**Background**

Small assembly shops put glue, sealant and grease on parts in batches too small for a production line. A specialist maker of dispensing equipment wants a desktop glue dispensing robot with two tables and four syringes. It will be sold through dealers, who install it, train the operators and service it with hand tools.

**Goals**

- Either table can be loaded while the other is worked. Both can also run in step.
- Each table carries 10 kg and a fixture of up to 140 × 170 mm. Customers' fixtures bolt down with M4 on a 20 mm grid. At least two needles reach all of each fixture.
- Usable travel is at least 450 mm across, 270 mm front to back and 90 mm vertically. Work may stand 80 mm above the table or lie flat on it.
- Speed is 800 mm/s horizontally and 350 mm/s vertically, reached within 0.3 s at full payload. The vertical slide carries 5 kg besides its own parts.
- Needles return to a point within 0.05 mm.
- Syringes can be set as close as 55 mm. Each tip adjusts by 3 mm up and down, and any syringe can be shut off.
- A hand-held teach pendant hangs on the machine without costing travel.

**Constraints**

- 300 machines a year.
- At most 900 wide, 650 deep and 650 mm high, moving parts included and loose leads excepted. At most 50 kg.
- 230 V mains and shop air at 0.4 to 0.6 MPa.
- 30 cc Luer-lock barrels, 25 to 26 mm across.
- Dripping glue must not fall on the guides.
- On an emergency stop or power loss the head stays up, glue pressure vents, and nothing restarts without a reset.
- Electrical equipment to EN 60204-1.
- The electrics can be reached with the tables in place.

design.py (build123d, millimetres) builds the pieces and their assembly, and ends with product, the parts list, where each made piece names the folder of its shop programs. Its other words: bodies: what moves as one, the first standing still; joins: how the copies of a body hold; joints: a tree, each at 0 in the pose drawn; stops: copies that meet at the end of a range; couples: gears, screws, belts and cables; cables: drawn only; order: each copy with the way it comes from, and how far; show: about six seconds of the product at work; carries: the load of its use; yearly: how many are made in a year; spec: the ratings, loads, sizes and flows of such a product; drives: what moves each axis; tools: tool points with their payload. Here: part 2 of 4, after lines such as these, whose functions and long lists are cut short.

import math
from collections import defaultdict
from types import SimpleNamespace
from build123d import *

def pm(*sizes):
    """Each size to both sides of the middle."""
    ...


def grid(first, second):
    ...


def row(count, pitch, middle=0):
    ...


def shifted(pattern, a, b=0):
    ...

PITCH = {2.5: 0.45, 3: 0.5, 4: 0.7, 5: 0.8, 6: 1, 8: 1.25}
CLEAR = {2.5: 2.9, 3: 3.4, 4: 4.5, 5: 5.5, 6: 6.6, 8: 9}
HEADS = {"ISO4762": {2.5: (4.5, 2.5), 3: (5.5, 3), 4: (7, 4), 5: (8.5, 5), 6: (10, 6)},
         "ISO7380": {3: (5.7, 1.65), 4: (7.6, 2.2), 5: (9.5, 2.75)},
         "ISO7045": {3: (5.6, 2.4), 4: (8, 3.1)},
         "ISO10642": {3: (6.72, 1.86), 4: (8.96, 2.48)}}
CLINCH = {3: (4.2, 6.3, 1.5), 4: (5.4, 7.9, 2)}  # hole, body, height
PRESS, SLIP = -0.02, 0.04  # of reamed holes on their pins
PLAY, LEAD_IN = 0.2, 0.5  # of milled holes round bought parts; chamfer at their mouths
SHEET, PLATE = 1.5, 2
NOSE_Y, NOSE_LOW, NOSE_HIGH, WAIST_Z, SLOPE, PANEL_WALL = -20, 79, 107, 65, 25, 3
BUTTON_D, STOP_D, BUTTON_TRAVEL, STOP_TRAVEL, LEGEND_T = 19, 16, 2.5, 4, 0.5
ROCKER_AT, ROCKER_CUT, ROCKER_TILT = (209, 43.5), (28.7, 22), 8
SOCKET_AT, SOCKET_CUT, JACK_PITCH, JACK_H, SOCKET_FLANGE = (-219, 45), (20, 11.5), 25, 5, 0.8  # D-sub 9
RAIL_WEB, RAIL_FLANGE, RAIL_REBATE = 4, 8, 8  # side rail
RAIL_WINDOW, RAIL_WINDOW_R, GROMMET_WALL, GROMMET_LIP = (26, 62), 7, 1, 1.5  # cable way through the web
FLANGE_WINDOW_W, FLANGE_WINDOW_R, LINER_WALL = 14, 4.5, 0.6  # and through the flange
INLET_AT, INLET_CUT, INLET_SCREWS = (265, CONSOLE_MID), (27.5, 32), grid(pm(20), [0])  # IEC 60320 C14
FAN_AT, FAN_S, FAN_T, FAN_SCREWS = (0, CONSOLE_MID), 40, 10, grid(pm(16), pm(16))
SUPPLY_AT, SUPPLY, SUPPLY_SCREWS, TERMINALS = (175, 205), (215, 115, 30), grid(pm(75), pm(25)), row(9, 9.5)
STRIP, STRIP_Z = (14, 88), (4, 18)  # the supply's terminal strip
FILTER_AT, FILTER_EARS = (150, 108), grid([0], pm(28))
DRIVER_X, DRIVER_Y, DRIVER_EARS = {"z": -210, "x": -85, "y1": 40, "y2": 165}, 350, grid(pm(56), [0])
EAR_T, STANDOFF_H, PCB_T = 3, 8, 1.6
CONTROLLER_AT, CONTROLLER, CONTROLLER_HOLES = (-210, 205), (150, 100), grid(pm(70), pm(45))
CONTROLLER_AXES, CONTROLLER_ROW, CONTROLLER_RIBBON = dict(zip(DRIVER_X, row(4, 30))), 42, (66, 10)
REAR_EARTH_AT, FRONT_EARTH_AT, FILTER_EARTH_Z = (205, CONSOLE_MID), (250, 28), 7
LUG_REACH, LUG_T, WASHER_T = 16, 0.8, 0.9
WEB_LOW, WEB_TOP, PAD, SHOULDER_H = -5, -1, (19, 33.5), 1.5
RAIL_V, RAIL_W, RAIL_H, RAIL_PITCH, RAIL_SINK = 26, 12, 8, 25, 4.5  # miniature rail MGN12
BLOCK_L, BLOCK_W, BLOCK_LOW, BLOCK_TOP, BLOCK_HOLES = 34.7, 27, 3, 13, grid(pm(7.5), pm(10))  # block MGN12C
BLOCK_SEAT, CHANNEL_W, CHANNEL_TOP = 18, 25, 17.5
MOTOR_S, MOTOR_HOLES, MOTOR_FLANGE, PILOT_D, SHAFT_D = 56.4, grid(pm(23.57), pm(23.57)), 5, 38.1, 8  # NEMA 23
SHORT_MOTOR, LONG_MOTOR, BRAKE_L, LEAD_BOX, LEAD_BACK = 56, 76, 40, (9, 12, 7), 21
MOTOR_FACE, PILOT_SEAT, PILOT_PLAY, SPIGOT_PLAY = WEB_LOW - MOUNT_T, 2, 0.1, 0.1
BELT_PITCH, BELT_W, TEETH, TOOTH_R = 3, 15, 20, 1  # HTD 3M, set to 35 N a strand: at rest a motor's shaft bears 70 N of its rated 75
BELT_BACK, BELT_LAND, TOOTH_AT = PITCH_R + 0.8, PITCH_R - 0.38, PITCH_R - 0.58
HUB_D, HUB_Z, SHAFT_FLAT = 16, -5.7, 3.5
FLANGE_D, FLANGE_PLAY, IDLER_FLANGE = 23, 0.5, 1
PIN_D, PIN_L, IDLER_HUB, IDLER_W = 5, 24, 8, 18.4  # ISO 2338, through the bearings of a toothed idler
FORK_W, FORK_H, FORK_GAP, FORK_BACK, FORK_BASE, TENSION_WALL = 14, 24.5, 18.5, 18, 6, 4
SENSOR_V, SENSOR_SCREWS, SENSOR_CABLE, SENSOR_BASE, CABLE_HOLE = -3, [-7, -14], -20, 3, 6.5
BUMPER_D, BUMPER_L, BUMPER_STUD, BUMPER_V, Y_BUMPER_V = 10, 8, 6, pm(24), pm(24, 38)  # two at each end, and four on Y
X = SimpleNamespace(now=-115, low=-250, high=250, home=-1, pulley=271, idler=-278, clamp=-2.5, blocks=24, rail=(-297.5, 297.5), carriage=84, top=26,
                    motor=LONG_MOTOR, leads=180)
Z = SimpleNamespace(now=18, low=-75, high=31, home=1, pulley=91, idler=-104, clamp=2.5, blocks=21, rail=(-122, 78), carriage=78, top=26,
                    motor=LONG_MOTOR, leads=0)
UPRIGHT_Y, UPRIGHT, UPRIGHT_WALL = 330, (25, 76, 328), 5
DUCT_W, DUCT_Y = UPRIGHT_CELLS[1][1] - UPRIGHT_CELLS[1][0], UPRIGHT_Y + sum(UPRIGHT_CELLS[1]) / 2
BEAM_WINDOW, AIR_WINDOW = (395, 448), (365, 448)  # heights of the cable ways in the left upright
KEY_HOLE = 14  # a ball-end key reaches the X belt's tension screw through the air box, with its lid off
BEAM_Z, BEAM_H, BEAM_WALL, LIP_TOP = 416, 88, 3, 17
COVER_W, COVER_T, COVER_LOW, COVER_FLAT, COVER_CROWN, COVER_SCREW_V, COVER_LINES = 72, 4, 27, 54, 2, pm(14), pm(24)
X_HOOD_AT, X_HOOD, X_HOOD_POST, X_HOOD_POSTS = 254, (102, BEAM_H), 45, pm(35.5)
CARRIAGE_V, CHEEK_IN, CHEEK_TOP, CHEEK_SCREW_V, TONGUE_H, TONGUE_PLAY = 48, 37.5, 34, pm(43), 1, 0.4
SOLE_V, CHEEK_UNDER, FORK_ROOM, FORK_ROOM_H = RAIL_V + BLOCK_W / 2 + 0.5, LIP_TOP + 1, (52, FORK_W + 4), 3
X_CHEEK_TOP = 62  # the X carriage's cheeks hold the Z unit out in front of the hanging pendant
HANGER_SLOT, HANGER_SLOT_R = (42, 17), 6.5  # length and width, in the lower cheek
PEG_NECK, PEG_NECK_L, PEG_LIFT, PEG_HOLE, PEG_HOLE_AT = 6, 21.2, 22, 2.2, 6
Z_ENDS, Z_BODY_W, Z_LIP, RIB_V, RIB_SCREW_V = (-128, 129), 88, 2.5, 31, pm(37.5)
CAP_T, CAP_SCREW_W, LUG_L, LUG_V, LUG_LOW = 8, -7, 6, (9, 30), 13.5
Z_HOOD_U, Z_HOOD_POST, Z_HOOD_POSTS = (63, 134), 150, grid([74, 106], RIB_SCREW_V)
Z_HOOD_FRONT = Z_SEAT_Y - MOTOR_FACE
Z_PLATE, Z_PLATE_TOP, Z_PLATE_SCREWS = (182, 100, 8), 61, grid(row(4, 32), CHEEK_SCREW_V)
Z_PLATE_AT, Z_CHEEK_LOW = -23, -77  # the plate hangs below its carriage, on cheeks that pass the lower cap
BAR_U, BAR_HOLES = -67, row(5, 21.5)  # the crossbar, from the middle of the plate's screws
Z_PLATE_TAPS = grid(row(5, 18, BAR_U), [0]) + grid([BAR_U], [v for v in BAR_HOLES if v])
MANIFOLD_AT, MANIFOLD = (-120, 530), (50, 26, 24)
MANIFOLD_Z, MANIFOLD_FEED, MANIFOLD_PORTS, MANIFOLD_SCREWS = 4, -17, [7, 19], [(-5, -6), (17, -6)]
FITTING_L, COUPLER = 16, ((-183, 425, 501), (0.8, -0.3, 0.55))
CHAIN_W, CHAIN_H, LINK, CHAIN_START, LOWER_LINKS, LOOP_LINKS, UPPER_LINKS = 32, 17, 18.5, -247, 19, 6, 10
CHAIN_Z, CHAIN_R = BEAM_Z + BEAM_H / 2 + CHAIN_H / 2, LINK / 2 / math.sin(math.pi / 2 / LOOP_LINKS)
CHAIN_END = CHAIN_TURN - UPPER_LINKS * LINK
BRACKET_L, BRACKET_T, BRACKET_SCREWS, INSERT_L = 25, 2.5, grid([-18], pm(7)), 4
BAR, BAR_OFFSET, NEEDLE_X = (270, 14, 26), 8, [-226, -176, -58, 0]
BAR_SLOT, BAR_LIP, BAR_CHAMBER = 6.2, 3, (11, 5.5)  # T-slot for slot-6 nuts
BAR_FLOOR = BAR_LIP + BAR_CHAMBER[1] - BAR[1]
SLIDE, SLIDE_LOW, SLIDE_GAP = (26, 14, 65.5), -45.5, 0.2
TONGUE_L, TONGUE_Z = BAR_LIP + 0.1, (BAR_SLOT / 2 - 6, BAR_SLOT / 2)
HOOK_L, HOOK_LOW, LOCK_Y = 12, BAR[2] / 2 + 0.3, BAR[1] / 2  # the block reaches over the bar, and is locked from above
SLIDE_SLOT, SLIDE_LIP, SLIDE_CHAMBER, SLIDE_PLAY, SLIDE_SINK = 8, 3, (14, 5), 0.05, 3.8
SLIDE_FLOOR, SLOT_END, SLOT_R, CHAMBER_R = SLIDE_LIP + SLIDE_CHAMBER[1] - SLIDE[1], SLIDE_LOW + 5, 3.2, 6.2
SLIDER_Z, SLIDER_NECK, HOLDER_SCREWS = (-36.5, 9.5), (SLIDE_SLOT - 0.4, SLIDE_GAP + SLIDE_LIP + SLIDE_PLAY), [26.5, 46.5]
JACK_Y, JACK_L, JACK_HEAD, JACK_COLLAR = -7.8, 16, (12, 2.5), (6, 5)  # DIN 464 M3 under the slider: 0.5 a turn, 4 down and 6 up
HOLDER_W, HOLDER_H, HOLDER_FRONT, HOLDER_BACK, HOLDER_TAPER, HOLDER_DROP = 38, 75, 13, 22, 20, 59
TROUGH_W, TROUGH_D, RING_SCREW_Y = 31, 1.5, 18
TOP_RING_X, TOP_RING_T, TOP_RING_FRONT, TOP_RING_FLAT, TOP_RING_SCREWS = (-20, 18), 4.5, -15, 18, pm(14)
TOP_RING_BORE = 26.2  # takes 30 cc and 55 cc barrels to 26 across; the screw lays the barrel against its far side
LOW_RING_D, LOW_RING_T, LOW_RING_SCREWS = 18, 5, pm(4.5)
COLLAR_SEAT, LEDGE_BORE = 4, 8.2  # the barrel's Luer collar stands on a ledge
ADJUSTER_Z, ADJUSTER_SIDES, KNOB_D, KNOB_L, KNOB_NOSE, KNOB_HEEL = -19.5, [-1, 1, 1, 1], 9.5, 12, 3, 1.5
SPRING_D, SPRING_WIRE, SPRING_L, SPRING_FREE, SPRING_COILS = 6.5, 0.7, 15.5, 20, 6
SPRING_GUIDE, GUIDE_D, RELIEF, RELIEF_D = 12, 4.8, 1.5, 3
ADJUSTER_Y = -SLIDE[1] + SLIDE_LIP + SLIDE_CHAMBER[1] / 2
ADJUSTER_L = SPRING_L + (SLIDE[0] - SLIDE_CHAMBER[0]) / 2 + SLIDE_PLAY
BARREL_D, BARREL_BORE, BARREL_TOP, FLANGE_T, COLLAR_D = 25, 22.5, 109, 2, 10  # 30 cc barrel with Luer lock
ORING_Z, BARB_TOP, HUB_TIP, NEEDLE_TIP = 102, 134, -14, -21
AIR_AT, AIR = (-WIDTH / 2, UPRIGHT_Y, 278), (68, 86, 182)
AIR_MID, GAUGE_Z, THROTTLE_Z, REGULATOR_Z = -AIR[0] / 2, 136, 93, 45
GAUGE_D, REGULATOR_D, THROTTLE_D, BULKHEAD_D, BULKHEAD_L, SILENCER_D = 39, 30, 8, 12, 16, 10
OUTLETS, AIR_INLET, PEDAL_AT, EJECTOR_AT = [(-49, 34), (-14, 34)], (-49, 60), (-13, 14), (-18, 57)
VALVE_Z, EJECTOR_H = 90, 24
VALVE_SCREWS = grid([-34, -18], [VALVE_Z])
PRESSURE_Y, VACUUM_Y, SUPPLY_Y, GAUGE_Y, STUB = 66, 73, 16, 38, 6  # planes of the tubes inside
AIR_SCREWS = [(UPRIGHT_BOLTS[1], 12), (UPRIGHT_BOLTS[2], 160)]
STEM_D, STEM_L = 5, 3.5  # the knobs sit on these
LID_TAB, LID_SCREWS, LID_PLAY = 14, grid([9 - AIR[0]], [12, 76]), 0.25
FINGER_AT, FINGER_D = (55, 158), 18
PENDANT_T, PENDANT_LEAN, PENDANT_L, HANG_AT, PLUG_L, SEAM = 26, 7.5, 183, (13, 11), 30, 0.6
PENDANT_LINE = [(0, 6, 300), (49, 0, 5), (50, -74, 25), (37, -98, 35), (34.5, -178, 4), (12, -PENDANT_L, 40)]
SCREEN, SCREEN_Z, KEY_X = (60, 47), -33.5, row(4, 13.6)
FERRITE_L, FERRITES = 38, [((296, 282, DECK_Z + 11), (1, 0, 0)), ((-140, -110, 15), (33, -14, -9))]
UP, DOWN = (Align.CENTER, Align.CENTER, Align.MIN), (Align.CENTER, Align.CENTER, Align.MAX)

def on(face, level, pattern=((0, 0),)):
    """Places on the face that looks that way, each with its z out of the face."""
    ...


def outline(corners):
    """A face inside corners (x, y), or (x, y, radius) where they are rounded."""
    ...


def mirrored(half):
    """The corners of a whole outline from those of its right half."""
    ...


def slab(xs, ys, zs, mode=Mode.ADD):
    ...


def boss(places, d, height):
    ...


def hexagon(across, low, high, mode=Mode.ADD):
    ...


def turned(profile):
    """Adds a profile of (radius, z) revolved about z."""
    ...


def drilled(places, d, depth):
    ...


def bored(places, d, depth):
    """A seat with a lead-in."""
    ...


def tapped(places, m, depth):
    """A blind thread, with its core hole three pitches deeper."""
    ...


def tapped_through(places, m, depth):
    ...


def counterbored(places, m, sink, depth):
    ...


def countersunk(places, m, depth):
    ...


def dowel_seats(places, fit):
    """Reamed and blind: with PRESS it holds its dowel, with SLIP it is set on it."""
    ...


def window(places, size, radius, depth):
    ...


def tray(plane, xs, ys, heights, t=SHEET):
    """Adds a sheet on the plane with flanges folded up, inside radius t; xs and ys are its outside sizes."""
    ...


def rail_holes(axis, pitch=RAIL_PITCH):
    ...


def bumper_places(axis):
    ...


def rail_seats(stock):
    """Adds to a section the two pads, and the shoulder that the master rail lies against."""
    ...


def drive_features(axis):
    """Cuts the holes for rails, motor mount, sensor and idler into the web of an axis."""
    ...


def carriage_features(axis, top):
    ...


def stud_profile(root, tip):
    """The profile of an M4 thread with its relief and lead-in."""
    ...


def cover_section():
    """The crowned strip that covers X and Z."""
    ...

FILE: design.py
def bridge_carriage(axis, top):
    """A carriage that runs under the cover, with two cheeks that reach round its edges."""
    half = [(CHANNEL_W / 2, CHANNEL_TOP), (CHANNEL_W / 2, BLOCK_TOP), (SOLE_V, BLOCK_TOP), (SOLE_V, CHEEK_UNDER), (CARRIAGE_V, CHEEK_UNDER),
            (CARRIAGE_V, top), (CHEEK_IN, top), (CHEEK_IN, axis.top)]
    extrude(Plane.YZ * outline(mirrored(half)), axis.carriage / 2, both=True)
    carriage_features(axis, top)


def x_carriage_features():
    bridge_carriage(X, X_CHEEK_TOP + TONGUE_H)
    for side in (-1, 1):  # the tongue that is left keys between the ribs of the Z body
        slab((side * (RIB_V - TONGUE_PLAY), side * X.carriage), pm(CARRIAGE_V), (X_CHEEK_TOP, X_CHEEK_TOP + TONGUE_H), Mode.SUBTRACT)
    tapped(on("+Z", X_CHEEK_TOP, grid(RIB_SCREW_V, CHEEK_SCREW_V)), 4, X_CHEEK_TOP - CHEEK_TOP - HANGER_SLOT[1])


def hanger_slot():
    """Open to the right: at that end of the travel the lower cheek passes before and behind the pendant's hanger."""
    length, width = HANGER_SLOT
    return on("-Y", -CARRIAGE_V, [(X.carriage / 2, CHEEK_TOP + width / 2)]), (2 * length, width), HANGER_SLOT_R, CARRIAGE_V - CHEEK_IN


def make_x_carriage():
    with BuildPart() as carriage:
        x_carriage_features()
        window(*hanger_slot())
    return carriage.part


def make_x_motor_hood():
    with BuildPart() as hood:
        tray(Plane.XY, pm(X_HOOD[0] / 2), pm(X_HOOD[1] / 2), dict.fromkeys(("-X", "+X", "-Y", "+Y"), X_HOOD_POST + SHEET))
        drilled(on("-Z", 0, grid([0], X_HOOD_POSTS)), CLEAR[4], SHEET)
        window(on("-Z", 0, grid(row(7, 10), [0])), (4, 44), 1.9, SHEET)
    return hood.part


# ================================================================ Z unit
def z_body_section(stock=0):
    half = Z_BODY_W / 2
    with BuildSketch() as section:
        add(outline(mirrored([(RIB_V, WEB_LOW, 1), (RIB_V, MOTOR_FACE), (half, MOTOR_FACE, 0.5), (half, LIP_TOP, 1),
                              (half - Z_LIP, LIP_TOP, 1), (half - Z_LIP, WEB_TOP)])))
        rail_seats(stock)
    return section.sketch


def make_z_body():
    low, high = Z_ENDS
    with BuildPart() as body:
        extrude(Plane.YZ.offset(low) * z_body_section(), high - low)
        drive_features(Z)
        counterbored(on("+Z", WEB_TOP, grid(CHEEK_SCREW_V, RIB_SCREW_V)), 4, 4.5, WEB_TOP - MOTOR_FACE)
        tapped_through(on("-Z", MOTOR_FACE, Z_HOOD_POSTS), 4, WEB_TOP - MOTOR_FACE)
        ends = grid(RIB_SCREW_V, [CAP_SCREW_W])
        tapped(on("+X", high, ends) + on("-X", low, ends), 4, 10)
    return body.part


def z_cap_outline():
    """Its front follows the cover's crown."""
    top, fall = COVER_LOW + COVER_T, COVER_CROWN * (Z_BODY_W - COVER_FLAT) / (COVER_W - COVER_FLAT)
    return outline(mirrored([(Z_BODY_W / 2, MOTOR_FACE, 1), (Z_BODY_W / 2, top - fall), (COVER_FLAT / 2, top, 20)]))


def make_z_cap():
    """x = 0 lies on the end of the Z body; the lugs reach inside and carry the cover and the bumpers."""
    with BuildPart() as cap:
        extrude(Plane.YZ * z_cap_outline(), -CAP_T)
        for side in (-1, 1):
            slab((0, LUG_L), [side * v for v in LUG_V], (LUG_LOW, COVER_LOW))
            slab((-CAP_T, 0), (side * COVER_W / 2, side * Z_BODY_W), (LIP_TOP, CHEEK_TOP), Mode.SUBTRACT)  # the running slots go on through it
        counterbored(on("-X", -CAP_T, grid(RIB_SCREW_V, [CAP_SCREW_W]) + [(0, BELT_W / 2)]), 4, CAP_T - TENSION_WALL, CAP_T)
        tapped(on("+X", LUG_L, bumper_places(Z)), 4, BUMPER_STUD + 1.5)
        tapped(on("+Z", COVER_LOW, grid([LUG_L / 2], COVER_SCREW_V)), 3, 7.5)
    return cap.part


def z_cover_screws():
    return grid([Z_ENDS[0] + LUG_L / 2, Z_ENDS[1] - LUG_L / 2], COVER_SCREW_V)


def make_z_cover():
    with BuildPart() as cover:
        extrude(Plane.YZ.offset(Z_ENDS[0] + 0.2) * cover_section(), Z_ENDS[1] - Z_ENDS[0] - 0.4)
        drilled(on("+Z", COVER_LOW + COVER_T, z_cover_screws()), CLEAR[3], COVER_T)
    return cover.part


def cheek_gap():
    """Between the cheeks, below the carriage: the lower cap and its bumpers come in here."""
    return on("-Z", CHEEK_UNDER, [(Z_CHEEK_LOW, 0)]), (-2 * Z_CHEEK_LOW - Z.carriage, 2 * CHEEK_IN), 6.5, Z.top - CHEEK_UNDER


def z_plate_dowels():
    return grid([Z_PLATE_AT], CHEEK_SCREW_V)


def make_z_carriage():
    with BuildPart() as carriage:
        ends = (Z_CHEEK_LOW, -Z.carriage / 2)
        slab(ends, pm(CARRIAGE_V), (CHEEK_UNDER, CHEEK_TOP))
        slab(ends, pm(CHEEK_IN), (Z.top, CHEEK_TOP), Mode.SUBTRACT)
        window(*cheek_gap())
        bridge_carriage(Z, CHEEK_TOP)
        tapped(on("+Z", CHEEK_TOP, shifted(Z_PLATE_SCREWS, Z_PLATE_AT)), 4, 10)
        dowel_seats(on("+Z", CHEEK_TOP, z_plate_dowels()), PRESS)
    return carriage.part


def make_z_plate():
    length, width, thick = Z_PLATE
    with BuildPart() as plate:
        with BuildSketch(), Locations((Z_PLATE_TOP - length / 2, 0)):
            RectangleRounded(length, width, 4)
        extrude(amount=thick)
        counterbored(on("+Z", thick, Z_PLATE_SCREWS), 4, 4.5, thick)
        tapped_through(on("+Z", thick, Z_PLATE_TAPS), 3, thick)
        dowel_seats(on("-Z", 0, grid([0], CHEEK_SCREW_V)), SLIP)
    return plate.part


def on_z_hood(pattern):
    """Places (x, z) on the machine as they lie on the hood's rear wall."""
    return shifted(pattern, -X.now, -BEAM_Z - Z_HOOD_U[1])


def z_hood_screws():
    return [(X.now - v, BEAM_Z + u) for u, v in Z_HOOD_POSTS]


def make_z_motor_hood():
    """Its origin is the middle of the top's front edge."""
    half, depth, height = Z_BODY_W / 2, Z_HOOD_POST + SHEET, Z_HOOD_U[1] - Z_HOOD_U[0]
    duct = DUCT_Y - Z_HOOD_FRONT
    with BuildPart() as hood:
        tray(Plane((0, 0, 0), (-1, 0, 0), (0, 0, -1)), pm(half), (0, depth), dict.fromkeys(("-X", "+X", "+Y"), height))
        slab((half - 6, half), (duct - CHAIN_W / 2 - 1, duct + CHAIN_W / 2 + 1), (-CHAIN_H - 4, 0), Mode.SUBTRACT)  # the drag chain comes in
        drilled(on("+Z", 0, shifted(BRACKET_SCREWS, CHAIN_END - X.now, duct)), CLEAR[3], SHEET)
        drilled(on("+Y", depth, on_z_hood(z_hood_screws())), CLEAR[4], SHEET)
        drilled(on("+Y", depth, on_z_hood(shifted(MANIFOLD_SCREWS, *MANIFOLD_AT))), CLINCH[3][0], SHEET)
        drilled(on("+Y", depth, on_z_hood(shifted([(MANIFOLD_FEED, MANIFOLD_Z)], *MANIFOLD_AT))), 13, SHEET)
    return hood.part


def make_manifold():
    length, depth, height = MANIFOLD
    ports, core = grid(MANIFOLD_PORTS, [MANIFOLD_Z]), 5 - PITCH[5]
    with BuildPart() as manifold:
        slab(pm(length / 2), (0, depth), pm(height / 2))
        for face, level in (("+X", length / 2), ("-X", -length / 2)):  # M5 ports on two cross passages
            drilled(on(face, level, ports), core, length / 2)
            drilled(on(face, level, ports), 5, 5)
        drilled(on("-Y", 0, [(MANIFOLD_FEED, MANIFOLD_Z)]), core, MANIFOLD_PORTS[1])
        drilled(on("-Y", 0, [(MANIFOLD_FEED, MANIFOLD_Z)]), 5, 4.8)
        drilled(on("+Y", depth, MANIFOLD_SCREWS), CLEAR[3], depth)
    return manifold.part


# ================================================================ syringe head
def make_crossbar():
    length, thick, height = BAR
    with BuildPart() as bar:
        slab(pm(length / 2), (-thick, 0), pm(height / 2))
        slab(pm(length / 2), (-thick, BAR_FLOOR), pm(BAR_SLOT / 2), Mode.SUBTRACT)
        slab(pm(length / 2), (BAR_LIP - thick, BAR_FLOOR), pm(BAR_CHAMBER[0] / 2), Mode.SUBTRACT)
        counterbored(on("-Y", BAR_FLOOR, shifted(grid(BAR_HOLES, [0]), -BAR_OFFSET)), 3, 3.2, -BAR_FLOOR)
    return bar.part


def blind_slot(width, radius):
    """A step of the block's T-slot, closed at its lower end."""
    return outline(mirrored([(width / 2, SLOT_END, radius), (width / 2, SLIDE_LOW + SLIDE[2])]))


def make_slide_block():
    """Tongue and slot nut run in the crossbar, and a set screw in the hook locks them; the holder's slider drops into the T-slot, onto the jack screw."""
    width, thick, height = SLIDE
    top, floor = SLIDE_LOW + height, SLIDE_FLOOR
    with BuildPart() as block:
        slab(pm(width / 2), (-thick, 0), (SLIDE_LOW, top))
        slab(pm(width / 2), (0, TONGUE_L), TONGUE_Z)
        slab(pm(width / 2), (0, HOOK_L), (HOOK_LOW, top))
        extrude(Plane.XZ.offset(-floor) * blind_slot(SLIDE_SLOT, SLOT_R), thick + floor, mode=Mode.SUBTRACT)
        extrude(Plane.XZ.offset(-floor) * blind_slot(SLIDE_CHAMBER[0], CHAMBER_R), SLIDE_CHAMBER[1], mode=Mode.SUBTRACT)
        counterbored(on("-Y", floor), 3, SLIDE_SINK, TONGUE_L - floor)
        tapped_through(on("+X", width / 2, [(ADJUSTER_Y, ADJUSTER_Z)]), 4, width)
        tapped_through(on("+Z", top, [(0, LOCK_Y)]), 5, top - HOOK_LOW)
        tapped_through(on("-Z", SLIDE_LOW, [(0, JACK_Y)]), 3, SLOT_END - SLIDE_LOW + 1)
    return block.part


def slider_outlines():
    """Neck and head; their round lower ends lead into the T-slot."""
    low, high = SLIDER_Z
    return [outline(mirrored([(half, low, radius + 0.3), (half, high, 1)]))
            for half, radius in ((SLIDER_NECK[0] / 2, SLOT_R), (SLIDE_CHAMBER[0] / 2 - SLIDE_PLAY, CHAMBER_R))]


def make_slider():
    """z = 0 is level with the crossbar's middle."""
    (neck, head), neck_h = slider_outlines(), SLIDER_NECK[1]
    thick = neck_h + SLIDE_CHAMBER[1] - 2 * SLIDE_PLAY
    with BuildPart() as slider:
        extrude(Plane.XZ * neck, -neck_h)
        extrude(Plane.XZ.offset(-thick) * head, thick - neck_h)
        tapped_through(on("-Y", 0, grid([0], [z - HOLDER_DROP for z in HOLDER_SCREWS])), 3, thick)
    return slider.part


def holder_outline():
    return outline(mirrored([(LOW_RING_D / 2, 0), (HOLDER_W / 2, HOLDER_TAPER, 6), (HOLDER_W / 2, HOLDER_H)]))


def make_holder_plate():
    floor = HOLDER_FRONT + TROUGH_D
    with BuildPart() as plate:
        extrude(Plane.XZ.offset(-HOLDER_BACK) * holder_outline(), HOLDER_BACK - HOLDER_FRONT)
        extrude(outline(mirrored([(TROUGH_W / 2, HOLDER_FRONT), (TROUGH_W / 2 - TROUGH_D, floor)])), HOLDER_H, mode=Mode.SUBTRACT)
        counterbored(on("-Y", floor, grid([0], HOLDER_SCREWS)), 3, 3.5, HOLDER_BACK - floor)
        tapped(on("+Z", HOLDER_H, grid(TOP_RING_SCREWS, [RING_SCREW_Y])) + on("-Z", 0, grid(LOW_RING_SCREWS, [RING_SCREW_Y])), 3, 7.5)
    return plate.part


def top_ring_outline():
    (left, right), half = TOP_RING_X, TOP_RING_FLAT / 2
    return outline([(left, HOLDER_BACK), (left, TOP_RING_FRONT - left - half, 1), (-half, TOP_RING_FRONT, 1),
                    (half, TOP_RING_FRONT, 1), (right, TOP_RING_FRONT + right - half, 1), (right, HOLDER_BACK)])


def barrel_bore():
    return on("+Z", TOP_RING_T, [((BARREL_D - TOP_RING_BORE) / 2, 0)])


def make_top_ring():
    with BuildPart() as ring:
        extrude(top_ring_outline(), TOP_RING_T)
        bored(barrel_bore(), TOP_RING_BORE, TOP_RING_T)
        countersunk(on("+Z", TOP_RING_T, grid(TOP_RING_SCREWS, [RING_SCREW_Y])), 3, TOP_RING_T)
        tapped_through(on("-X", TOP_RING_X[0], [(0, TOP_RING_T / 2)]), 2.5, -TOP_RING_X[0])
    return ring.part


def lower_ring_outline():
    with BuildSketch() as shape:
        Circle(LOW_RING_D / 2)
        Rectangle(LOW_RING_D, HOLDER_BACK, align=(Align.CENTER, Align.MIN))
    return shape.sketch


def make_lower_ring():
    with BuildPart() as ring:
        extrude(lower_ring_outline(), -LOW_RING_T)
        bored(on("+Z", 0), COLLAR_D + PLAY, COLLAR_SEAT)
        drilled(on("+Z", 0), LEDGE_BORE, LOW_RING_T)
        countersunk(on("-Z", -LOW_RING_T, grid(LOW_RING_SCREWS, [RING_SCREW_Y])), 3, LOW_RING_T)
        tapped_through(on("-X", -LOW_RING_D / 2, [(0, -COLLAR_SEAT / 2)]), 2.5, LOW_RING_D / 2)
    return ring.part


def adjuster_profile():
    r = KNOB_D / 2
    return [(0, KNOB_L), (r - KNOB_NOSE, KNOB_L), (r, KNOB_L - KNOB_NOSE), (r, KNOB_HEEL), (r - KNOB_HEEL, 0), (GUIDE_D / 2, 0), (GUIDE_D / 2, -SPRING_GUIDE),
            *stud_profile(-SPRING_GUIDE, -ADJUSTER_L)]


def make_adjuster():
    """A knurled M4 thumb screw that clamps the holder, once its jack screw has set the height."""
    with BuildPart() as adjuster:
        turned(adjuster_profile())
    return adjuster.part


def make_adjuster_spring():
    with BuildPart() as spring:
        Cylinder(SPRING_D / 2, SPRING_L, align=UP)
        drilled(on("-Z", 0), SPRING_D - 2 * SPRING_WIRE, SPRING_L)
    return spring.part

# ================================================================ air box
def make_air_box():
    width, depth, height = AIR
    with BuildPart() as box:
        tray(Plane((0, 0, 0), (0, -1, 0), (-1, 0, 0)), (-depth, 0), (0, height), dict.fromkeys(("-X", "+X", "-Y", "+Y"), width))
        for z, d in ((GAUGE_Z, GAUGE_D), (THROTTLE_Z, THROTTLE_D), (REGULATOR_Z, REGULATOR_D)):
            drilled(on("-Y", 0, [(AIR_MID, z)]), d + 0.4, SHEET)
        drilled(on("+Z", height, OUTLETS) + on("-Z", 0, [AIR_INLET, PEDAL_AT]), BULKHEAD_D + 0.3, SHEET)
        drilled(on("-Z", 0, [EJECTOR_AT]), SILENCER_D + 0.3, SHEET)
        drilled(on("+Z", height, LID_SCREWS) + on("-Z", 0, LID_SCREWS) + on("+Y", depth, VALVE_SCREWS), CLEAR[3], SHEET)
        drilled(on("+X", 0, AIR_SCREWS), CLEAR[5], SHEET)
        drilled(on("+X", 0, [(COVER_LOW - BELT_W / 2, BEAM_Z - AIR_AT[2])]), KEY_HOLE + 2, SHEET)
        window(on("+X", 0, [(DUCT_Y - UPRIGHT_Y, sum(AIR_WINDOW) / 2 - AIR_AT[2])]), (DUCT_W + 1, AIR_WINDOW[1] - AIR_WINDOW[0]), 4.5, SHEET)
    return box.part


def make_air_box_lid():
    width, depth, height = AIR
    low, high = SHEET + LID_PLAY, height - SHEET - LID_PLAY
    with BuildPart() as lid:
        tray(Plane.YZ.offset(-width), (SHEET + 0.3, depth - SHEET - 0.3), (low, high), {"-Y": LID_TAB, "+Y": LID_TAB})
        slab((8.5 - width, 0), (21, 70), (0, height), Mode.SUBTRACT)  # room for the fittings' nuts
        drilled(on("+Z", high, LID_SCREWS) + on("-Z", low, LID_SCREWS), CLINCH[3][0], SHEET)
        drilled(on("-X", -width, [FINGER_AT]), FINGER_D, SHEET)  # a finger draws it out
    return lid.part


# ================================================================ bought: fasteners
# Screws of the drives, carriages and holders get medium thread locker; those that set a barrel or a holder stay dry.
SCREWS = {  # name: standard, thread, length
    "Frame screw": ("ISO4762", 5, 16), "Panel screw": ("ISO7380", 4, 10), "Sheet screw": ("ISO7380", 4, 6),
    "Case screw": ("ISO7380", 4, 8), "Supply screw": ("ISO7380", 4, 5), "Board screw": ("ISO7045", 3, 6), "Inlet screw": ("ISO10642", 3, 8),
    "Fan screw": ("ISO7380", 3, 16), "Upright screw": ("ISO4762", 6, 20), "Beam screw": ("ISO4762", 5, 30),
    "Cap screw": ("ISO7380", 3, 5), "Rail screw": ("ISO4762", 3, 8), "Block screw": ("ISO4762", 3, 8),
    "Mount screw": ("ISO10642", 4, 10), "Motor screw": ("ISO4762", 4, 12), "Pulley set screw": ("ISO4026", 3, 4),
    "Sensor screw": ("ISO7380", 3, 6), "Tension screw": ("ISO4762", 4, 14), "Short jaw screw": ("ISO10642", 3, 12),
    "Long jaw screw": ("ISO10642", 3, 16), "Stop block screw": ("ISO10642", 4, 12), "Bed screw": ("ISO4762", 4, 12),
    "Plate screw": ("ISO4762", 4, 12), "Z body screw": ("ISO4762", 4, 16), "End plate screw": ("ISO7045", 3, 8),
    "Bed end screw": ("ISO7045", 4, 8), "Lock screw": ("ISO4026", 5, 8),
    "Cover screw": ("ISO7045", 3, 10), "Chain screw": ("ISO7380", 3, 6), "Manifold screw": ("ISO4762", 3, 30),
    "Bar screw": ("ISO4762", 3, 10), "Slide screw": ("ISO4762", 3, 10), "Ring screw": ("ISO10642", 3, 10),
    "Barrel screw": ("ISO4762", 2.5, 16), "Collar screw": ("ISO4762", 2.5, 18), "Air box screw": ("ISO7380", 5, 10),
}


def make_screw(name):
    standard, m, length = SCREWS[name]
    d, height = HEADS[standard][m] if standard in HEADS else (m, 0)
    with BuildPart() as screw:
        head = {"ISO4762": [(d / 2 - 0.3, height), (d / 2, height - 0.3), (d / 2, 0), (m / 2, 0)],
                "ISO7380": [(0.27 * d, height), (d / 2, 0.55 * height, 0.5 * height), (d / 2, 0), (m / 2, 0)],
                "ISO7045": [(d / 2, height, 0.7 * height), (d / 2, 0), (m / 2, 0)],
                "ISO10642": [(d / 2, 0), (m / 2, -height)], "ISO4026": [(m / 2, 0)]}[standard]
        top = head[0][1]
        turned([(0, top), *head, (m / 2, 0.12 * m - length), (0.38 * m, -length), (0, -length)])
        if standard == "ISO7045":  # cross recess
            slab(pm(1.5), pm(0.35), (top - 1.5, top), Mode.SUBTRACT)
            slab(pm(0.35), pm(1.5), (top - 1.5, top), Mode.SUBTRACT)
        else:
            hexagon(m * {"ISO4762": 0.8, "ISO4026": 0.5}.get(standard, 0.62), top - 0.38 * m, top, Mode.SUBTRACT)
    return screw.part


def make_nut(bore, across, height):
    with BuildPart() as nut:
        hexagon(across, 0, height)
        drilled(on("-Z", 0), bore, height)
    return nut.part


def make_ring(bore, d, height):
    """Washers, discs, ring nuts, sleeves and clinched standoffs."""
    with BuildPart() as ring:
        boss(on("+Z", 0), d, height)
        drilled(on("-Z", 0), bore, height)
    return ring.part


def make_jack_screw():
    (d, rim), (collar, neck) = JACK_HEAD, JACK_COLLAR
    with BuildPart() as screw:
        turned([(0, neck + rim), (d / 2, neck + rim), (d / 2, neck), (collar / 2, neck), (collar / 2, 0), (1.5, 0), (1.5, 0.4 - JACK_L), (1.1, -JACK_L), (0, -JACK_L)])
        with Locations((0, 0, neck)), PolarLocations(d / 2 + 0.1, 24):  # knurl
            Cylinder(0.4, rim, align=UP, mode=Mode.SUBTRACT)
    return screw.part


def make_pin(d, length):
    with BuildPart() as pin:
        boss(on("+Z", 0), d, length)
        chamfer(pin.edges().filter_by(GeomType.CIRCLE), 0.3)
    return pin.part


def make_clinch_nut(m):
    hole, d, height = CLINCH[m]
    with BuildPart() as nut:
        turned([(m / 2, height), (d / 2, height), (d / 2, 0), (hole / 2, 0), (hole / 2, -0.9), (m / 2, -0.9)])
    return nut.part


def make_post(m, across, length, stud):
    with BuildPart() as post:
        hexagon(across, 0, length)
        boss(on("-Z", 0), m, stud)
        drilled(on("+Z", length), m, min(2.5 * m, length - 1))
    return post.part


# ================================================================ bought: guides and drives
def rail_section(play=0):
    half = RAIL_W / 2 + play
    return outline(mirrored([(half, 0), (half, 4.5 - play), (half - 1, 5 - play), (half - 1, 6), (half, 6.5), (half, RAIL_H + play)]))


def make_rail(axis):
    with BuildPart() as rail:
        extrude(Plane.YZ.offset(axis.rail[0]) * rail_section(), axis.rail[1] - axis.rail[0])
        counterbored(on("+Z", RAIL_H, grid(rail_holes(axis), [0])), 3, RAIL_SINK, RAIL_H)
    return rail.part


def make_guide_block():
    with BuildPart() as block:
        slab(pm(10.85), pm(BLOCK_W / 2), (BLOCK_LOW, BLOCK_TOP))
        slab(pm(BLOCK_L / 2), pm(BLOCK_W / 2 - 0.3), (BLOCK_LOW, BLOCK_TOP - 0.4))  # ball returns and wipers
        extrude(Plane.YZ * rail_section(0.03), BLOCK_L, both=True, mode=Mode.SUBTRACT)
        drilled(on("+Z", BLOCK_TOP, BLOCK_HOLES), 3, 3.5)
    return block.part


def make_motor(length):
    """The flange's face is z = 0; the leads end in a socket on the side toward +x."""
    with BuildPart() as motor:
        with BuildSketch():
            RectangleRounded(MOTOR_S, MOTOR_S, 4.5)
        extrude(amount=-length)
        window(on("-Z", -length, grid(pm(MOTOR_S / 2), pm(MOTOR_S / 2))), (19, 19), 4.5, length - MOTOR_FLANGE)
        drilled(on("+Z", 0, MOTOR_HOLES), 5.1, MOTOR_FLANGE)
        boss(on("+Z", 0), PILOT_D, 1.6)
        drilled(on("+Z", 1.6), SHAFT_D + 0.06, 21.6)
        rise, width, depth = LEAD_BOX
        slab((MOTOR_S / 2, MOTOR_S / 2 + rise), pm(width / 2), [LEAD_BACK - length + z for z in pm(depth / 2)])
    return motor.part


def make_motor_shaft():
    with BuildPart() as shaft:
        boss(on("+Z", -19.95), SHAFT_D, 40.95)
        slab((SHAFT_FLAT, SHAFT_D), pm(SHAFT_D), (4, 21), Mode.SUBTRACT)
    return shaft.part


def make_brake():
    with BuildPart() as brake:
        turned([(0, 0), (28, 0), (28, -10), (27, -10), (27, -13), (28, -13), (28, -BRAKE_L, 2), (0, -BRAKE_L)])
        slab((26, MOTOR_S / 2 + LEAD_BOX[0]), (-1, 7), (-10, -4))  # socket of the coil
    return brake.part


def toothed_wheel(flange):
    """Adds 20 teeth between two flanges; z = 0 is the belt's lower edge."""
    with BuildSketch(Plane.XY.offset(-FLANGE_PLAY)) as teeth:
        Circle(BELT_LAND)
        with PolarLocations(TOOTH_AT, TEETH, 90):
            Circle(TOOTH_R, mode=Mode.SUBTRACT)
    extrude(teeth.sketch, BELT_W + 2 * FLANGE_PLAY)
    boss(on("-Z", -FLANGE_PLAY) + on("+Z", BELT_W + FLANGE_PLAY), FLANGE_D, flange)


def make_pulley():
    with BuildPart() as pulley:
        toothed_wheel(1.2)
        boss(on("-Z", -1.7), HUB_D, 8)
        drilled(on("-Z", -9.7), SHAFT_D, BELT_W + 12)
        drilled(on("+X", HUB_D / 2, [(0, HUB_Z)]) + on("+Y", HUB_D / 2, [(0, HUB_Z)]), 3, HUB_D / 2)
    return pulley.part


def make_idler():
    low, high = -FLANGE_PLAY - IDLER_FLANGE, BELT_W + FLANGE_PLAY + IDLER_FLANGE
    with BuildPart() as idler:
        toothed_wheel(IDLER_FLANGE)
        drilled(on("+Z", high), IDLER_HUB + 0.06, high - low)
        drilled(on("-Z", low) + on("+Z", high), 12, 0.3)  # the seals of its two bearings
    return idler.part


def make_belt(axis):
    """A closed belt from the pulley at the origin to the idler."""
    span = axis.pulley - axis.idler
    teeth = grid([-BELT_PITCH * n for n in range(span // BELT_PITCH + 1)], pm(TOOTH_AT))
    for n in range(1, TEETH // 2):
        x, y = TOOTH_AT * math.sin(2 * math.pi * n / TEETH), TOOTH_AT * math.cos(2 * math.pi * n / TEETH)
        teeth += [(x, y), (-span - x, y)]
    with BuildPart() as belt:
        with BuildSketch():
            with Locations((-span / 2, 0)):
                SlotCenterToCenter(span, 2 * BELT_BACK)
                SlotCenterToCenter(span, 2 * BELT_LAND, mode=Mode.SUBTRACT)
            with Locations(*teeth):
                Circle(TOOTH_R - 0.04)
        extrude(amount=BELT_W)
    return belt.part


def make_home_sensor():
    with BuildPart() as sensor:
        slab((SENSOR_CABLE - 4, 3.5), pm(4), (0, SENSOR_BASE))
        slab(pm(3.5), pm(4), (0, 11))
        slab(pm(3.5), pm(1.6), (SENSOR_BASE, 11), Mode.SUBTRACT)
        drilled(on("-Z", 0, grid(SENSOR_SCREWS, [0])), 3.2, SENSOR_BASE)
    return sensor.part


def make_bumper():
    with BuildPart() as bumper:
        turned([(0, BUMPER_L), (BUMPER_D / 2, BUMPER_L, 1), (BUMPER_D / 2, 0), (2, 0), (2, -BUMPER_STUD), (0, -BUMPER_STUD)])
    return bumper.part


def chain_pivots():
    """(x, z) of every pivot, from the fixed end."""
    lower = [(n * LINK, 0) for n in range(LOWER_LINKS)]
    turn = LOWER_LINKS * LINK
    loop = [(turn + CHAIN_R * math.sin(math.pi * n / LOOP_LINKS), CHAIN_R * (1 - math.cos(math.pi * n / LOOP_LINKS))) for n in range(LOOP_LINKS)]
    return lower + loop + [(turn - n * LINK, 2 * CHAIN_R) for n in range(UPPER_LINKS + 1)]


def chain_bracket():
    """Adds an end bracket that reaches toward -x from a pivot at the origin, with its sole down."""
    r, half = CHAIN_H / 2, CHAIN_W / 2
    with BuildSketch() as cheek:
        add(outline([(0, -r), (0, 2), (-20, 2), (-BRACKET_L, BRACKET_T - r), (-BRACKET_L, -r)]))
        Circle(r, mode=Mode.SUBTRACT)
        Rectangle(6, CHAIN_H, mode=Mode.SUBTRACT)
    for y in (3 - half, half):
        extrude(Plane.XZ.offset(-y) * cheek.sketch, 3)
    slab((-BRACKET_L, 14 - BRACKET_L), pm(half), (-r, BRACKET_T - r))


def make_drag_chain():
    """The links, with the bracket that is fixed to the beam."""
    pivots, r, half = chain_pivots(), CHAIN_H / 2, CHAIN_W / 2
    links = [Pos((a + c) / 2, (b + d) / 2) * Rot(0, 0, math.degrees(math.atan2(d - b, c - a))) for (a, b), (c, d) in zip(pivots, pivots[1:])]
    with BuildSketch() as band:
        with Locations(*links):
            SlotCenterToCenter(LINK, CHAIN_H)
    with BuildSketch() as seams:
        with Locations(*pivots):
            Circle(r - 1)
            Circle(r - 1.6, mode=Mode.SUBTRACT)
            Circle(2)
    with BuildSketch() as bars:
        with Locations(*links[1:-1]), Locations((0, r - 1.3), (0, 1.3 - r)):
            Rectangle(9, 2.4)
    with BuildPart() as chain:
        extrude(Plane.XZ.offset(half) * band.sketch, 3, dir=(0, 1, 0))
        extrude(Plane.XZ.offset(half) * seams.sketch, 0.6, dir=(0, 1, 0), mode=Mode.SUBTRACT)
        mirror(about=Plane.XZ)
        extrude(Plane.XZ * bars.sketch, half - 3, both=True)
        chain_bracket()
        drilled(on("-Z", -r, BRACKET_SCREWS), CLEAR[3], BRACKET_T)
    return chain.part


def make_chain_bracket():
    with BuildPart() as bracket:  # the moving end has threaded inserts
        chain_bracket()
        boss(on("+Z", -CHAIN_H / 2, BRACKET_SCREWS), 5.5, INSERT_L)
        tapped_through(on("-Z", -CHAIN_H / 2, BRACKET_SCREWS), 3, INSERT_L)
    return bracket.part


# ================================================================ bought: electrics
def make_supply():
    length, width, height = SUPPLY
    with BuildPart() as supply:
        Box(length, width, height, align=UP)
        slab((-length / 2, STRIP[0] - length / 2), pm(STRIP[1] / 2), (STRIP_Z[0], height), Mode.SUBTRACT)
        window(on("+Z", height, grid(row(14, 8, -20), pm(26))), (3, 40), 1.4, 1)
        drilled(on("+Z", height, [(68, 0)]), 56, 1)
        drilled(on("-Z", 0, SUPPLY_SCREWS), 4, 4)
    return supply.part


def make_supply_terminals():
    x = -SUPPLY[0] / 2
    with BuildPart() as strip:
        slab((x, x + STRIP[0]), pm(STRIP[1] / 2), STRIP_Z)
        drilled(on("+Z", STRIP_Z[1], grid([x + STRIP[0] / 2], TERMINALS)), 7, 2)  # L, N, earth, three minus, three plus
    return strip.part


def make_filter_terminals():
    with BuildPart() as terminals:
        slab((25, 27), pm(13), (15, 25))
        for y in pm(8):
            slab((27, 34), (y - 1.5, y + 1.5), (16, 24))
    return terminals.part


def make_filter():
    with BuildPart() as mains_filter:
        slab(pm(25), pm(22), (0, 28))
        slab(pm(7), pm(33), (0, EAR_T))
        slab((25, 34), pm(3.15), [FILTER_EARTH_Z + z for z in pm(0.4)])  # earth tab
        drilled(on("-Z", 0, FILTER_EARS), CLEAR[4], EAR_T)
    return mains_filter.part


def make_driver():
    with BuildPart() as driver:
        slab(pm(59), pm(37.75), (0, EAR_T))
        slab(pm(51), (-37.75, 27), (0, 34))
        slab(pm(51), (0, 37.75), (0, 12))
        window(on("+Z", 34, grid(row(12, 8), [-8])), (3, 48), 1.4, 6)  # cooling ribs
        drilled(on("-Z", 0, DRIVER_EARS), CLEAR[4], EAR_T)
    return driver.part


def make_terminal_plug(poles):
    with BuildPart() as plug:
        slab(pm(2.54 * poles), pm(5), (0, 16))
        drilled(on("+Y", 5, grid(row(poles, 5.08), [10])), 3.5, 2)
    return plug.part


def make_controller():
    with BuildPart() as controller:
        Box(*CONTROLLER, PCB_T, align=UP)
        drilled(on("-Z", 0, CONTROLLER_HOLES), 3.2, PCB_T)
        parts = [((x, CONTROLLER_ROW), (22, 8, 11)) for x in CONTROLLER_AXES.values()]  # step and direction terminals
        parts += [(CONTROLLER_RIBBON, (9, 28, 11)), ((50, -CONTROLLER_ROW), (11, 8, 11)), ((-9, -CONTROLLER_ROW), (15, 6, 11))]  # inputs and outputs, supply, pendant
        parts += [((-10, 0), (20, 20, 3)), ((-45, 0), (16, 16, 3))] + [((35, y), (7, 4, 4)) for y in row(8, 6)]
        for at, size in parts:
            with Locations(at):
                Box(*size, align=UP)
    return controller.part


def make_grommet():
    with BuildPart() as grommet:
        for grow, low, high in ((0, 0, RAIL_WEB), (GROMMET_LIP, -GROMMET_WALL, 0), (GROMMET_LIP, RAIL_WEB, RAIL_WEB + GROMMET_WALL)):
            with BuildSketch(Plane.XY.offset(low)):
                RectangleRounded(*[size + 2 * grow for size in RAIL_WINDOW], RAIL_WINDOW_R + grow)
                RectangleRounded(*[size - 2 * GROMMET_WALL for size in RAIL_WINDOW], RAIL_WINDOW_R - GROMMET_WALL, mode=Mode.SUBTRACT)
            extrude(amount=high - low)
    return grommet.part


def make_liner():
    with BuildPart() as liner:
        with BuildSketch():
            RectangleRounded(FLANGE_WINDOW_W, DUCT_W, FLANGE_WINDOW_R)
            offset(amount=-LINER_WALL, mode=Mode.SUBTRACT)
        extrude(amount=RAIL_FLANGE - SHEET)
    return liner.part


def make_ring_terminal():
    with BuildPart() as terminal:
        boss(on("+Z", 0), 8, LUG_T)
        slab((0, LUG_REACH), pm(2), (0, LUG_T))
        slab((9, LUG_REACH), pm(2), (0, 4))
        drilled(on("-Z", 0), 4.3, LUG_T)
    return terminal.part


def make_inlet():
    with BuildPart() as inlet:
        extrude(outline(mirrored([(15.5, -18, 2), (26, 0, 6), (15.5, 18, 2)])), 3)
        extrude(outline(mirrored([(INLET_CUT[0] / 2 - 0.2, y, 2.3) for y in pm(INLET_CUT[1] / 2 - 0.2)])), -24)
        extrude(Plane.XY.offset(3) * outline(mirrored([(12.3, -3.3), (12.3, 8.3), (7.3, 13.3)])), -16.5, mode=Mode.SUBTRACT)
        window(on("+Z", 3, [(0, -10.2)]), (24, 8), 1, 0.6)  # fuse drawer
        for x, y in ((-7, 3), (7, 3), (0, 7)):
            slab((x - 1, x + 1), (y - 2, y + 2), (-32, 1.5))
        countersunk(on("+Z", 3, INLET_SCREWS), 3, 3)
    return inlet.part


def make_fan_frame():
    with BuildPart() as frame:
        with BuildSketch():
            RectangleRounded(FAN_S, FAN_S, 3.4)
            Circle(FAN_S / 2 - 1, mode=Mode.SUBTRACT)
            with Locations(*FAN_SCREWS):
                Circle(CLEAR[3] / 2, mode=Mode.SUBTRACT)
        extrude(amount=FAN_T)
        boss(on("+Z", 0), 20, 2)
        slab(pm(FAN_S / 2), pm(1.5), (0, 2))
        slab(pm(1.5), pm(FAN_S / 2), (0, 2))
    return frame.part


def make_fan_rotor():
    with BuildPart() as rotor:
        boss(on("+Z", 2), 20, FAN_T - 2.5)
        with Locations(*[Rot(0, 0, 360 / 7 * n) * Pos(13.5, 0, 6) * Rot(40, 0, 0) for n in range(7)]):
            Box(9, 8, 0.8)
    return rotor.part


def make_button_body():
    with BuildPart() as body:
        turned([(0, -BUTTON_TRAVEL - 3), (7.3, -BUTTON_TRAVEL - 3), (7.3, 2), (9.5, 2), (11, 0.9), (11, 0), (BUTTON_D / 2, 0), (BUTTON_D / 2, -16), (8.5, -16), (8.5, -30), (0, -30)])
        for x in pm(4.75):
            slab((x - 0.25, x + 0.25), pm(1.4), (-37, -30))
    return body.part


def make_button_cap():
    with BuildPart() as cap:
        turned([(0, 2.3), (7.25, 2.3, 0.4), (7.25, -3), (0, -3)])
    return cap.part


def make_stop_body():
    with BuildPart() as body:
        turned([(0, -STOP_TRAVEL), (6.55, -STOP_TRAVEL), (6.55, 5), (10, 5, 1.2), (10, 0), (STOP_D / 2, 0), (STOP_D / 2, -10), (7.5, -10), (7.5, -28), (0, -28)])
        for x in pm(4.4):
            slab((x - 0.25, x + 0.25), pm(1.4), (-34, -28))
    return body.part


def make_stop_head():
    with BuildPart() as head:
        turned([(0, 20), (10, 20, 12), (15, 18.5, 2), (15, 12, 1), (12, 10), (12, 5), (10.1, 5), (10.1, 5 + STOP_TRAVEL), (6.5, 5 + STOP_TRAVEL), (6.5, 0), (0, 0)])
        with Locations(Pos(0, 0, 20)), PolarLocations(15.7, 24):  # finger grip
            Cylinder(1, 12, align=DOWN, mode=Mode.SUBTRACT)
    return head.part


def make_rocker_housing():
    length, width = ROCKER_CUT[0] / 2, ROCKER_CUT[1] / 2
    with BuildPart() as housing:
        extrude(outline(mirrored([(15.5, y, 1) for y in pm(12.5)])), 2.2)
        extrude(outline(mirrored([(length - 0.1, y, 1.6) for y in pm(width - 0.1)])), -17)
        extrude(Plane.XZ * outline(mirrored([(length + 0.5, -PANEL_WALL), (length - 0.2, -11)])), 4.5, both=True)  # snap wedges
        slab(pm(11.5), pm(9), (-6, 2.2), Mode.SUBTRACT)
        for x, y in grid(pm(5), pm(5.5)):
            slab((x - 0.4, x + 0.4), (y - 3, y + 3), (-26, -17))
    return housing.part


def make_rocker():
    with BuildPart() as rocker:
        with BuildSketch(Plane.XZ):
            Circle(11.3)
            add(outline(mirrored([(12, -3), (12, 4), (0, 2)])), mode=Mode.INTERSECT)
        extrude(amount=8.95, both=True)
    return rocker.part


def d_shape(grow=0):
    """The outline of a D-sub 9 insert."""
    return outline(mirrored([(7.2 + grow, -3.9 - grow, 2 + grow), (8.5 + grow, 3.9 + grow, 2 + grow)]))


def make_pendant_socket():
    with BuildPart() as socket:
        extrude(outline(mirrored([(15.5, y, 1) for y in pm(6.25)])), SOCKET_FLANGE)
        extrude(d_shape(), SOCKET_FLANGE + 6)
        extrude(d_shape(1), -8)
        drilled(on("-Z", 0, grid(pm(JACK_PITCH / 2), [0])), 3.2, SOCKET_FLANGE)
    return socket.part


def make_pendant_plug():
    with BuildPart() as plug:
        extrude(outline(mirrored([(17, y, 2.5) for y in pm(7.5)])), 7)
        extrude(Plane.XZ * outline(mirrored([(9.5, 7), (9, 17, 3), (5, 21)])), 6.5, both=True)
        turned([(0, 20), *[(5 - n / 4 - n % 2 * 0.4, 20 + 1.5 * n) for n in range(7)], (3.2, PLUG_L), (0, PLUG_L)])
        boss(on("+Z", 7, grid(pm(JACK_PITCH / 2), [0])), 4.5, 8)  # thumb screws
        boss(on("+Z", 15, grid(pm(JACK_PITCH / 2), [0])), 6.5, 12)
        extrude(d_shape(0.6), -4.5)
        extrude(Plane.XY.offset(1) * d_shape(), -5.5, mode=Mode.SUBTRACT)
    return plug.part


def make_ferrite():
    half = FERRITE_L / 2
    with BuildPart() as ferrite:
        turned([(2.6, half), (5, half), (6, half - 3.5), (10, half - 3.5, 2), (10, 3.5 - half, 2), (6, 3.5 - half), (5, -half), (2.6, -half)])
    return ferrite.part


def pendant_outline():
    return outline(mirrored(PENDANT_LINE))


def make_pendant():
    """Built lying on its back, with its top edge toward +y."""
    with BuildPart() as pendant:
        extrude(pendant_outline(), PENDANT_T)
        fillet(pendant.edges().group_by(Axis.Z)[-1] + pendant.edges().group_by(Axis.Z)[0], 3.5)
        with BuildSketch(Plane.XY.offset(PENDANT_T / 2)):  # the seam between its two shells
            add(pendant_outline())
            offset(amount=-SEAM, mode=Mode.SUBTRACT)
        extrude(amount=SEAM / 2, both=True, mode=Mode.SUBTRACT)
        with BuildSketch(Plane.XY.offset(PENDANT_T)), Locations((0, SCREEN_Z)):
            Rectangle(SCREEN[0] + 6, SCREEN[1] + 6)
        extrude(amount=-3, taper=45, mode=Mode.SUBTRACT)
        extrude(Plane(on("-Y", -PENDANT_L, [(0, PENDANT_T / 2)])[0]) * d_shape(0.6), -4.5, mode=Mode.SUBTRACT)
    return pendant.part


def make_tile(size, radius, thick):
    """The pendant's screen and keys."""
    with BuildPart() as tile:
        with BuildSketch():
            RectangleRounded(*size, radius)
        extrude(amount=thick)
    return tile.part


def make_hanger():
    top = HANG_AT[1] + PEG_NECK / 2
    with BuildPart() as hanger:
        with BuildSketch():
            add(outline(mirrored([(30.5, 0), (28.5, top + 7, 11)])))
            add(outline(mirrored([(23.5, 0), (22.5, top, 5)])), mode=Mode.SUBTRACT)
            add(pendant_outline(), mode=Mode.SUBTRACT)
        extrude(amount=3, both=True)
    return hanger.part


def make_foot():
    with BuildPart() as foot:
        turned([(0, 5), (18, 5), (18, 11, 2), (7, 13), (4, 13), (4, 36), (0, 36)])
    return foot.part


def make_foot_pad():
    with BuildPart() as pad:
        turned([(0, 0), (17, 0, 1), (18, 5), (0, 5)])
    return pad.part


# ================================================================ bought: air
def tube_ports(places, tube):
    """Push-in ports that stand out of a body."""
    boss(places, tube + 4.5, STUB)
    drilled([place * Pos(0, 0, STUB) for place in places], tube, STUB)


def make_tube_fitting(tube):
    with BuildPart() as fitting:
        hexagon(tube + 4.5, 0, 5)
        turned([(1, -4), (2.5, -4), (2.5, 0), (tube / 2 + 2, 0), (tube / 2 + 2, FITTING_L), (tube / 2, FITTING_L), (tube / 2, 5), (1, 5)])
        drilled(on("-Z", -4), 2, FITTING_L)
    return fitting.part


def make_bulkhead():
    with BuildPart() as fitting:
        hexagon(14, 0, 4.5)
        turned([(0, -BULKHEAD_L), (BULKHEAD_D / 2, -BULKHEAD_L), (BULKHEAD_D / 2, 0), (6.5, 0), (6.5, 6), (5, 8.5), (0, 8.5)])
        drilled(on("+Z", 8.5), 6, BULKHEAD_L + 8.5)
        drilled(on("+Z", 8.5), 8, 5)
    return fitting.part


def make_bulkhead_collar():
    with BuildPart() as collar:
        turned([(3, 3), (5.2, 3), (5.2, 0.8), (4, 0.8), (4, -5), (3, -5)])
    return collar.part


def make_gauge():
    with BuildPart() as gauge:
        turned([(0, 2.8), (0.75, 2.8), (0.75, 1), (17, 1), (17, 6), (20.5, 6, 2.5), (20.5, 0), (GAUGE_D / 2, 0), (GAUGE_D / 2, -26), (5, -26), (5, -GAUGE_Y - 5), (0, -GAUGE_Y - 5)])
        slab(pm(5), (-6, 0), (-GAUGE_Y - 5, 5 - GAUGE_Y))
        tube_ports(on("-Y", -6, [(0, -GAUGE_Y)]), 4)
    return gauge.part


def make_gauge_dial():
    with BuildPart() as dial:
        with BuildSketch():
            Circle(17)
            Circle(1, mode=Mode.SUBTRACT)
            with PolarLocations(14.8, 51, -45, 270, endpoint=True):
                Rectangle(1.6, 0.25, mode=Mode.SUBTRACT)
            with PolarLocations(14, 11, -45, 270, endpoint=True):
                Rectangle(3.2, 0.5, mode=Mode.SUBTRACT)
        extrude(amount=0.5)
    return dial.part


def make_gauge_pointer():
    with BuildPart() as pointer:
        boss(on("+Z", 0), 4, 0.8)
        extrude(outline(mirrored([(1.3, -8), (0.25, 14.5)])), 0.8)
        drilled(on("-Z", 0), 1.5, 0.8)
    return pointer.part


def make_regulator():
    """z = 0 is the panel's front and +y is up."""
    with BuildPart() as regulator:
        slab(pm(20), pm(20), (-46, -SHEET))
        boss(on("+Z", -SHEET), REGULATOR_D, 7 + SHEET)
        boss(on("+Z", 7), STEM_D, STEM_L)
        slab((AIR_INLET[0] - AIR_MID - 6, 6), pm(6), (-PRESSURE_Y - 6, -46))
        tube_ports(on("-Y", -6, [(AIR_INLET[0] - AIR_MID, -AIR_INLET[1])]) + on("+Y", 6, [(0, -PRESSURE_Y)]), 6)
        tube_ports(on("+Y", 20, [(0, -SUPPLY_Y), (0, -GAUGE_Y)]), 4)
    return regulator.part


def make_knob(d, height, flutes):
    with BuildPart() as knob:
        turned([(0, 0), (d / 2, 0), (d / 2, height, d / 10), (0.3 * d, height), (0.3 * d, height - 0.5), (0, height - 0.5)])
        with Locations(Pos(0, 0, height)), PolarLocations(0.51 * d, flutes):
            Cylinder(0.03 * d, 0.8 * height, align=DOWN, mode=Mode.SUBTRACT)
        drilled(on("-Z", 0), STEM_D, STEM_L)
    return knob.part


def make_throttle():
    reach = EJECTOR_AT[0] - AIR_MID
    with BuildPart() as throttle:
        slab(pm(7), pm(7), (-24, -SHEET))
        slab((0, reach + 4.5), pm(4.5), (-24, -14))
        boss(on("+Z", -SHEET), THROTTLE_D, 7 + SHEET)
        boss(on("+Z", 7), STEM_D, STEM_L)
        tube_ports(on("-Y", -7, [(0, -SUPPLY_Y)]) + on("-Z", -24, [(reach, 0)]), 4)
    return throttle.part


def make_ejector():
    rear = VACUUM_Y - EJECTOR_AT[1]
    with BuildPart() as ejector:
        slab(pm(8), (-8, rear + 7), (0, EJECTOR_H))
        tube_ports(on("+Z", EJECTOR_H, [(0, 0), (0, rear)]), 4)
        drilled(on("-Z", 0), SILENCER_D, 8)
    return ejector.part


def make_silencer():
    with BuildPart() as silencer:
        turned([(0, -7), (SILENCER_D / 2, -7), (SILENCER_D / 2, 0), (6.3, 0), (6, 26, 1), (0, 26)])
        for z in (8.5, 18):
            with Locations((0, 0, z)), PolarLocations(6, 6):
                Box(2, 2.4, 8, mode=Mode.SUBTRACT)
    return silencer.part


def make_valve():
    """A 3/2 solenoid valve under a block with three outlets; x and y as in the air box."""
    rear = AIR[1] - SHEET
    with BuildPart() as valve:
        slab((-41, -11), (60, rear), pm(16))
        slab((-63, -41), (62, rear), pm(14))  # coil
        slab((-57, -7), (60, rear), (16, 34))
        tube_ports(on("-Z", -16, [(AIR_MID, PRESSURE_Y)]) + on("-Y", 60, [(x, 25) for x, _ in OUTLETS]) + on("+Z", 34, [(-44, VACUUM_Y)]), 6)
        tube_ports(on("-Z", -16, [(EJECTOR_AT[0], VACUUM_Y)]), 4)
        drilled(on("+Y", rear, shifted(VALVE_SCREWS, 0, -VALVE_Z)), 3, 6)
    return valve.part


def make_pedal_socket():
    with BuildPart() as socket:
        turned([(0, -12), (BULKHEAD_D / 2, -12), (BULKHEAD_D / 2, 0), (7.5, 0), (7.5, 2), (6, 2), (6, 6), (4.8, 6), (4.8, 0), (0, 0)])
        boss(on("+Z", 0, grid(pm(2), [0])), 1, 5)
    return socket.part


# ================================================================ bought: syringes
def make_barrel():
    r, bore, under = BARREL_D / 2, BARREL_BORE / 2, BARREL_TOP - FLANGE_T
    with BuildPart() as barrel:
        turned([(bore, under), (r, under), (r, 13, 2), (COLLAR_D / 2, 9), (COLLAR_D / 2, -COLLAR_SEAT), (4, -COLLAR_SEAT), (4, 5), (2.1, 5), (2.1, -3),
                (1.1, -3), (1.1, 9.5), (bore, 14)])
        with BuildSketch(Plane.XY.offset(under)):
            Ellipse(20.5, 14)
            Circle(bore, mode=Mode.SUBTRACT)
        extrude(amount=FLANGE_T)
    return barrel.part


def make_needle_hub():
    with BuildPart() as hub:
        turned([(2.1, 4), (3.6, 4), (3.6, 2.5), (3, 2.5), (2.8, -5), (1.2, HUB_TIP), (0.45, HUB_TIP), (0.45, -8), (2.1, -3.5)])
    return hub.part


def make_adapter():
    top, under, plug = BARREL_TOP, BARREL_TOP - FLANGE_T, BARREL_BORE / 2 - 0.15
    with BuildPart() as adapter:
        extrude(Plane.XZ * outline(mirrored([(14.5, top - 9, 2), (24, top - 9, 2), (24, top + 4.5, 2), (0, top + 9)])), 8, both=True)
        slab(pm(21), pm(8), (under, top), Mode.SUBTRACT)  # the barrel's flange turns in over two hooks
        slab(pm(15), pm(8), (top - 9, top), Mode.SUBTRACT)
        with Locations((0, 0, top)):
            Cylinder(24, 40, mode=Mode.INTERSECT)
        turned([(0, BARB_TOP), (1, BARB_TOP), (1.5, BARB_TOP - 4), (1.5, top + 19), (3.5, top + 19), (3.5, top + 13), (4.8, top + 13, 1), (4.8, top + 3),
                (13, top + 3), (13, top), (plug, top), (plug, ORING_Z + 1.3), (9.55, ORING_Z + 1.3), (9.55, ORING_Z - 1.3), (plug, ORING_Z - 1.3),
                (plug, top - 11), (0, top - 11)])
        drilled(on("+Z", BARB_TOP), 1.5, BARB_TOP)
    return adapter.part


def make_o_ring():
    with BuildPart() as ring:
        Torus(10.5, 1)
    return ring.part


def make_slot_nut():
    with BuildPart() as nut:
        Box(16, BAR_CHAMBER[0] - 0.4, 5, align=DOWN)
        drilled(on("+Z", 0), 3, 5)
    return nut.part


def make_tube_coupler():
    with BuildPart() as coupler:
        turned([(2, -9), *[(3 + 1.5 * (n % 2), 2 * n - 8) for n in range(9)], (2, 9)])
    return coupler.part


# ================================================================ where every copy goes, in the order of assembly
AT, BODIES, JOINS, JOINTS, STOPS, COUPLES, DRIVES, ORDER = defaultdict(list), defaultdict(list), [], [], [], [], [], []
BODIES["frame"] = []
HERE = [Location()]


def vector(place, way=(0, 0, 1)):
    return [round(c, 4) for c in (place * Pos(*way)).position - place.position]


def point(place, at=(0, 0, 0)):
    return [round(c, 3) for c in (place * Pos(*at)).position]
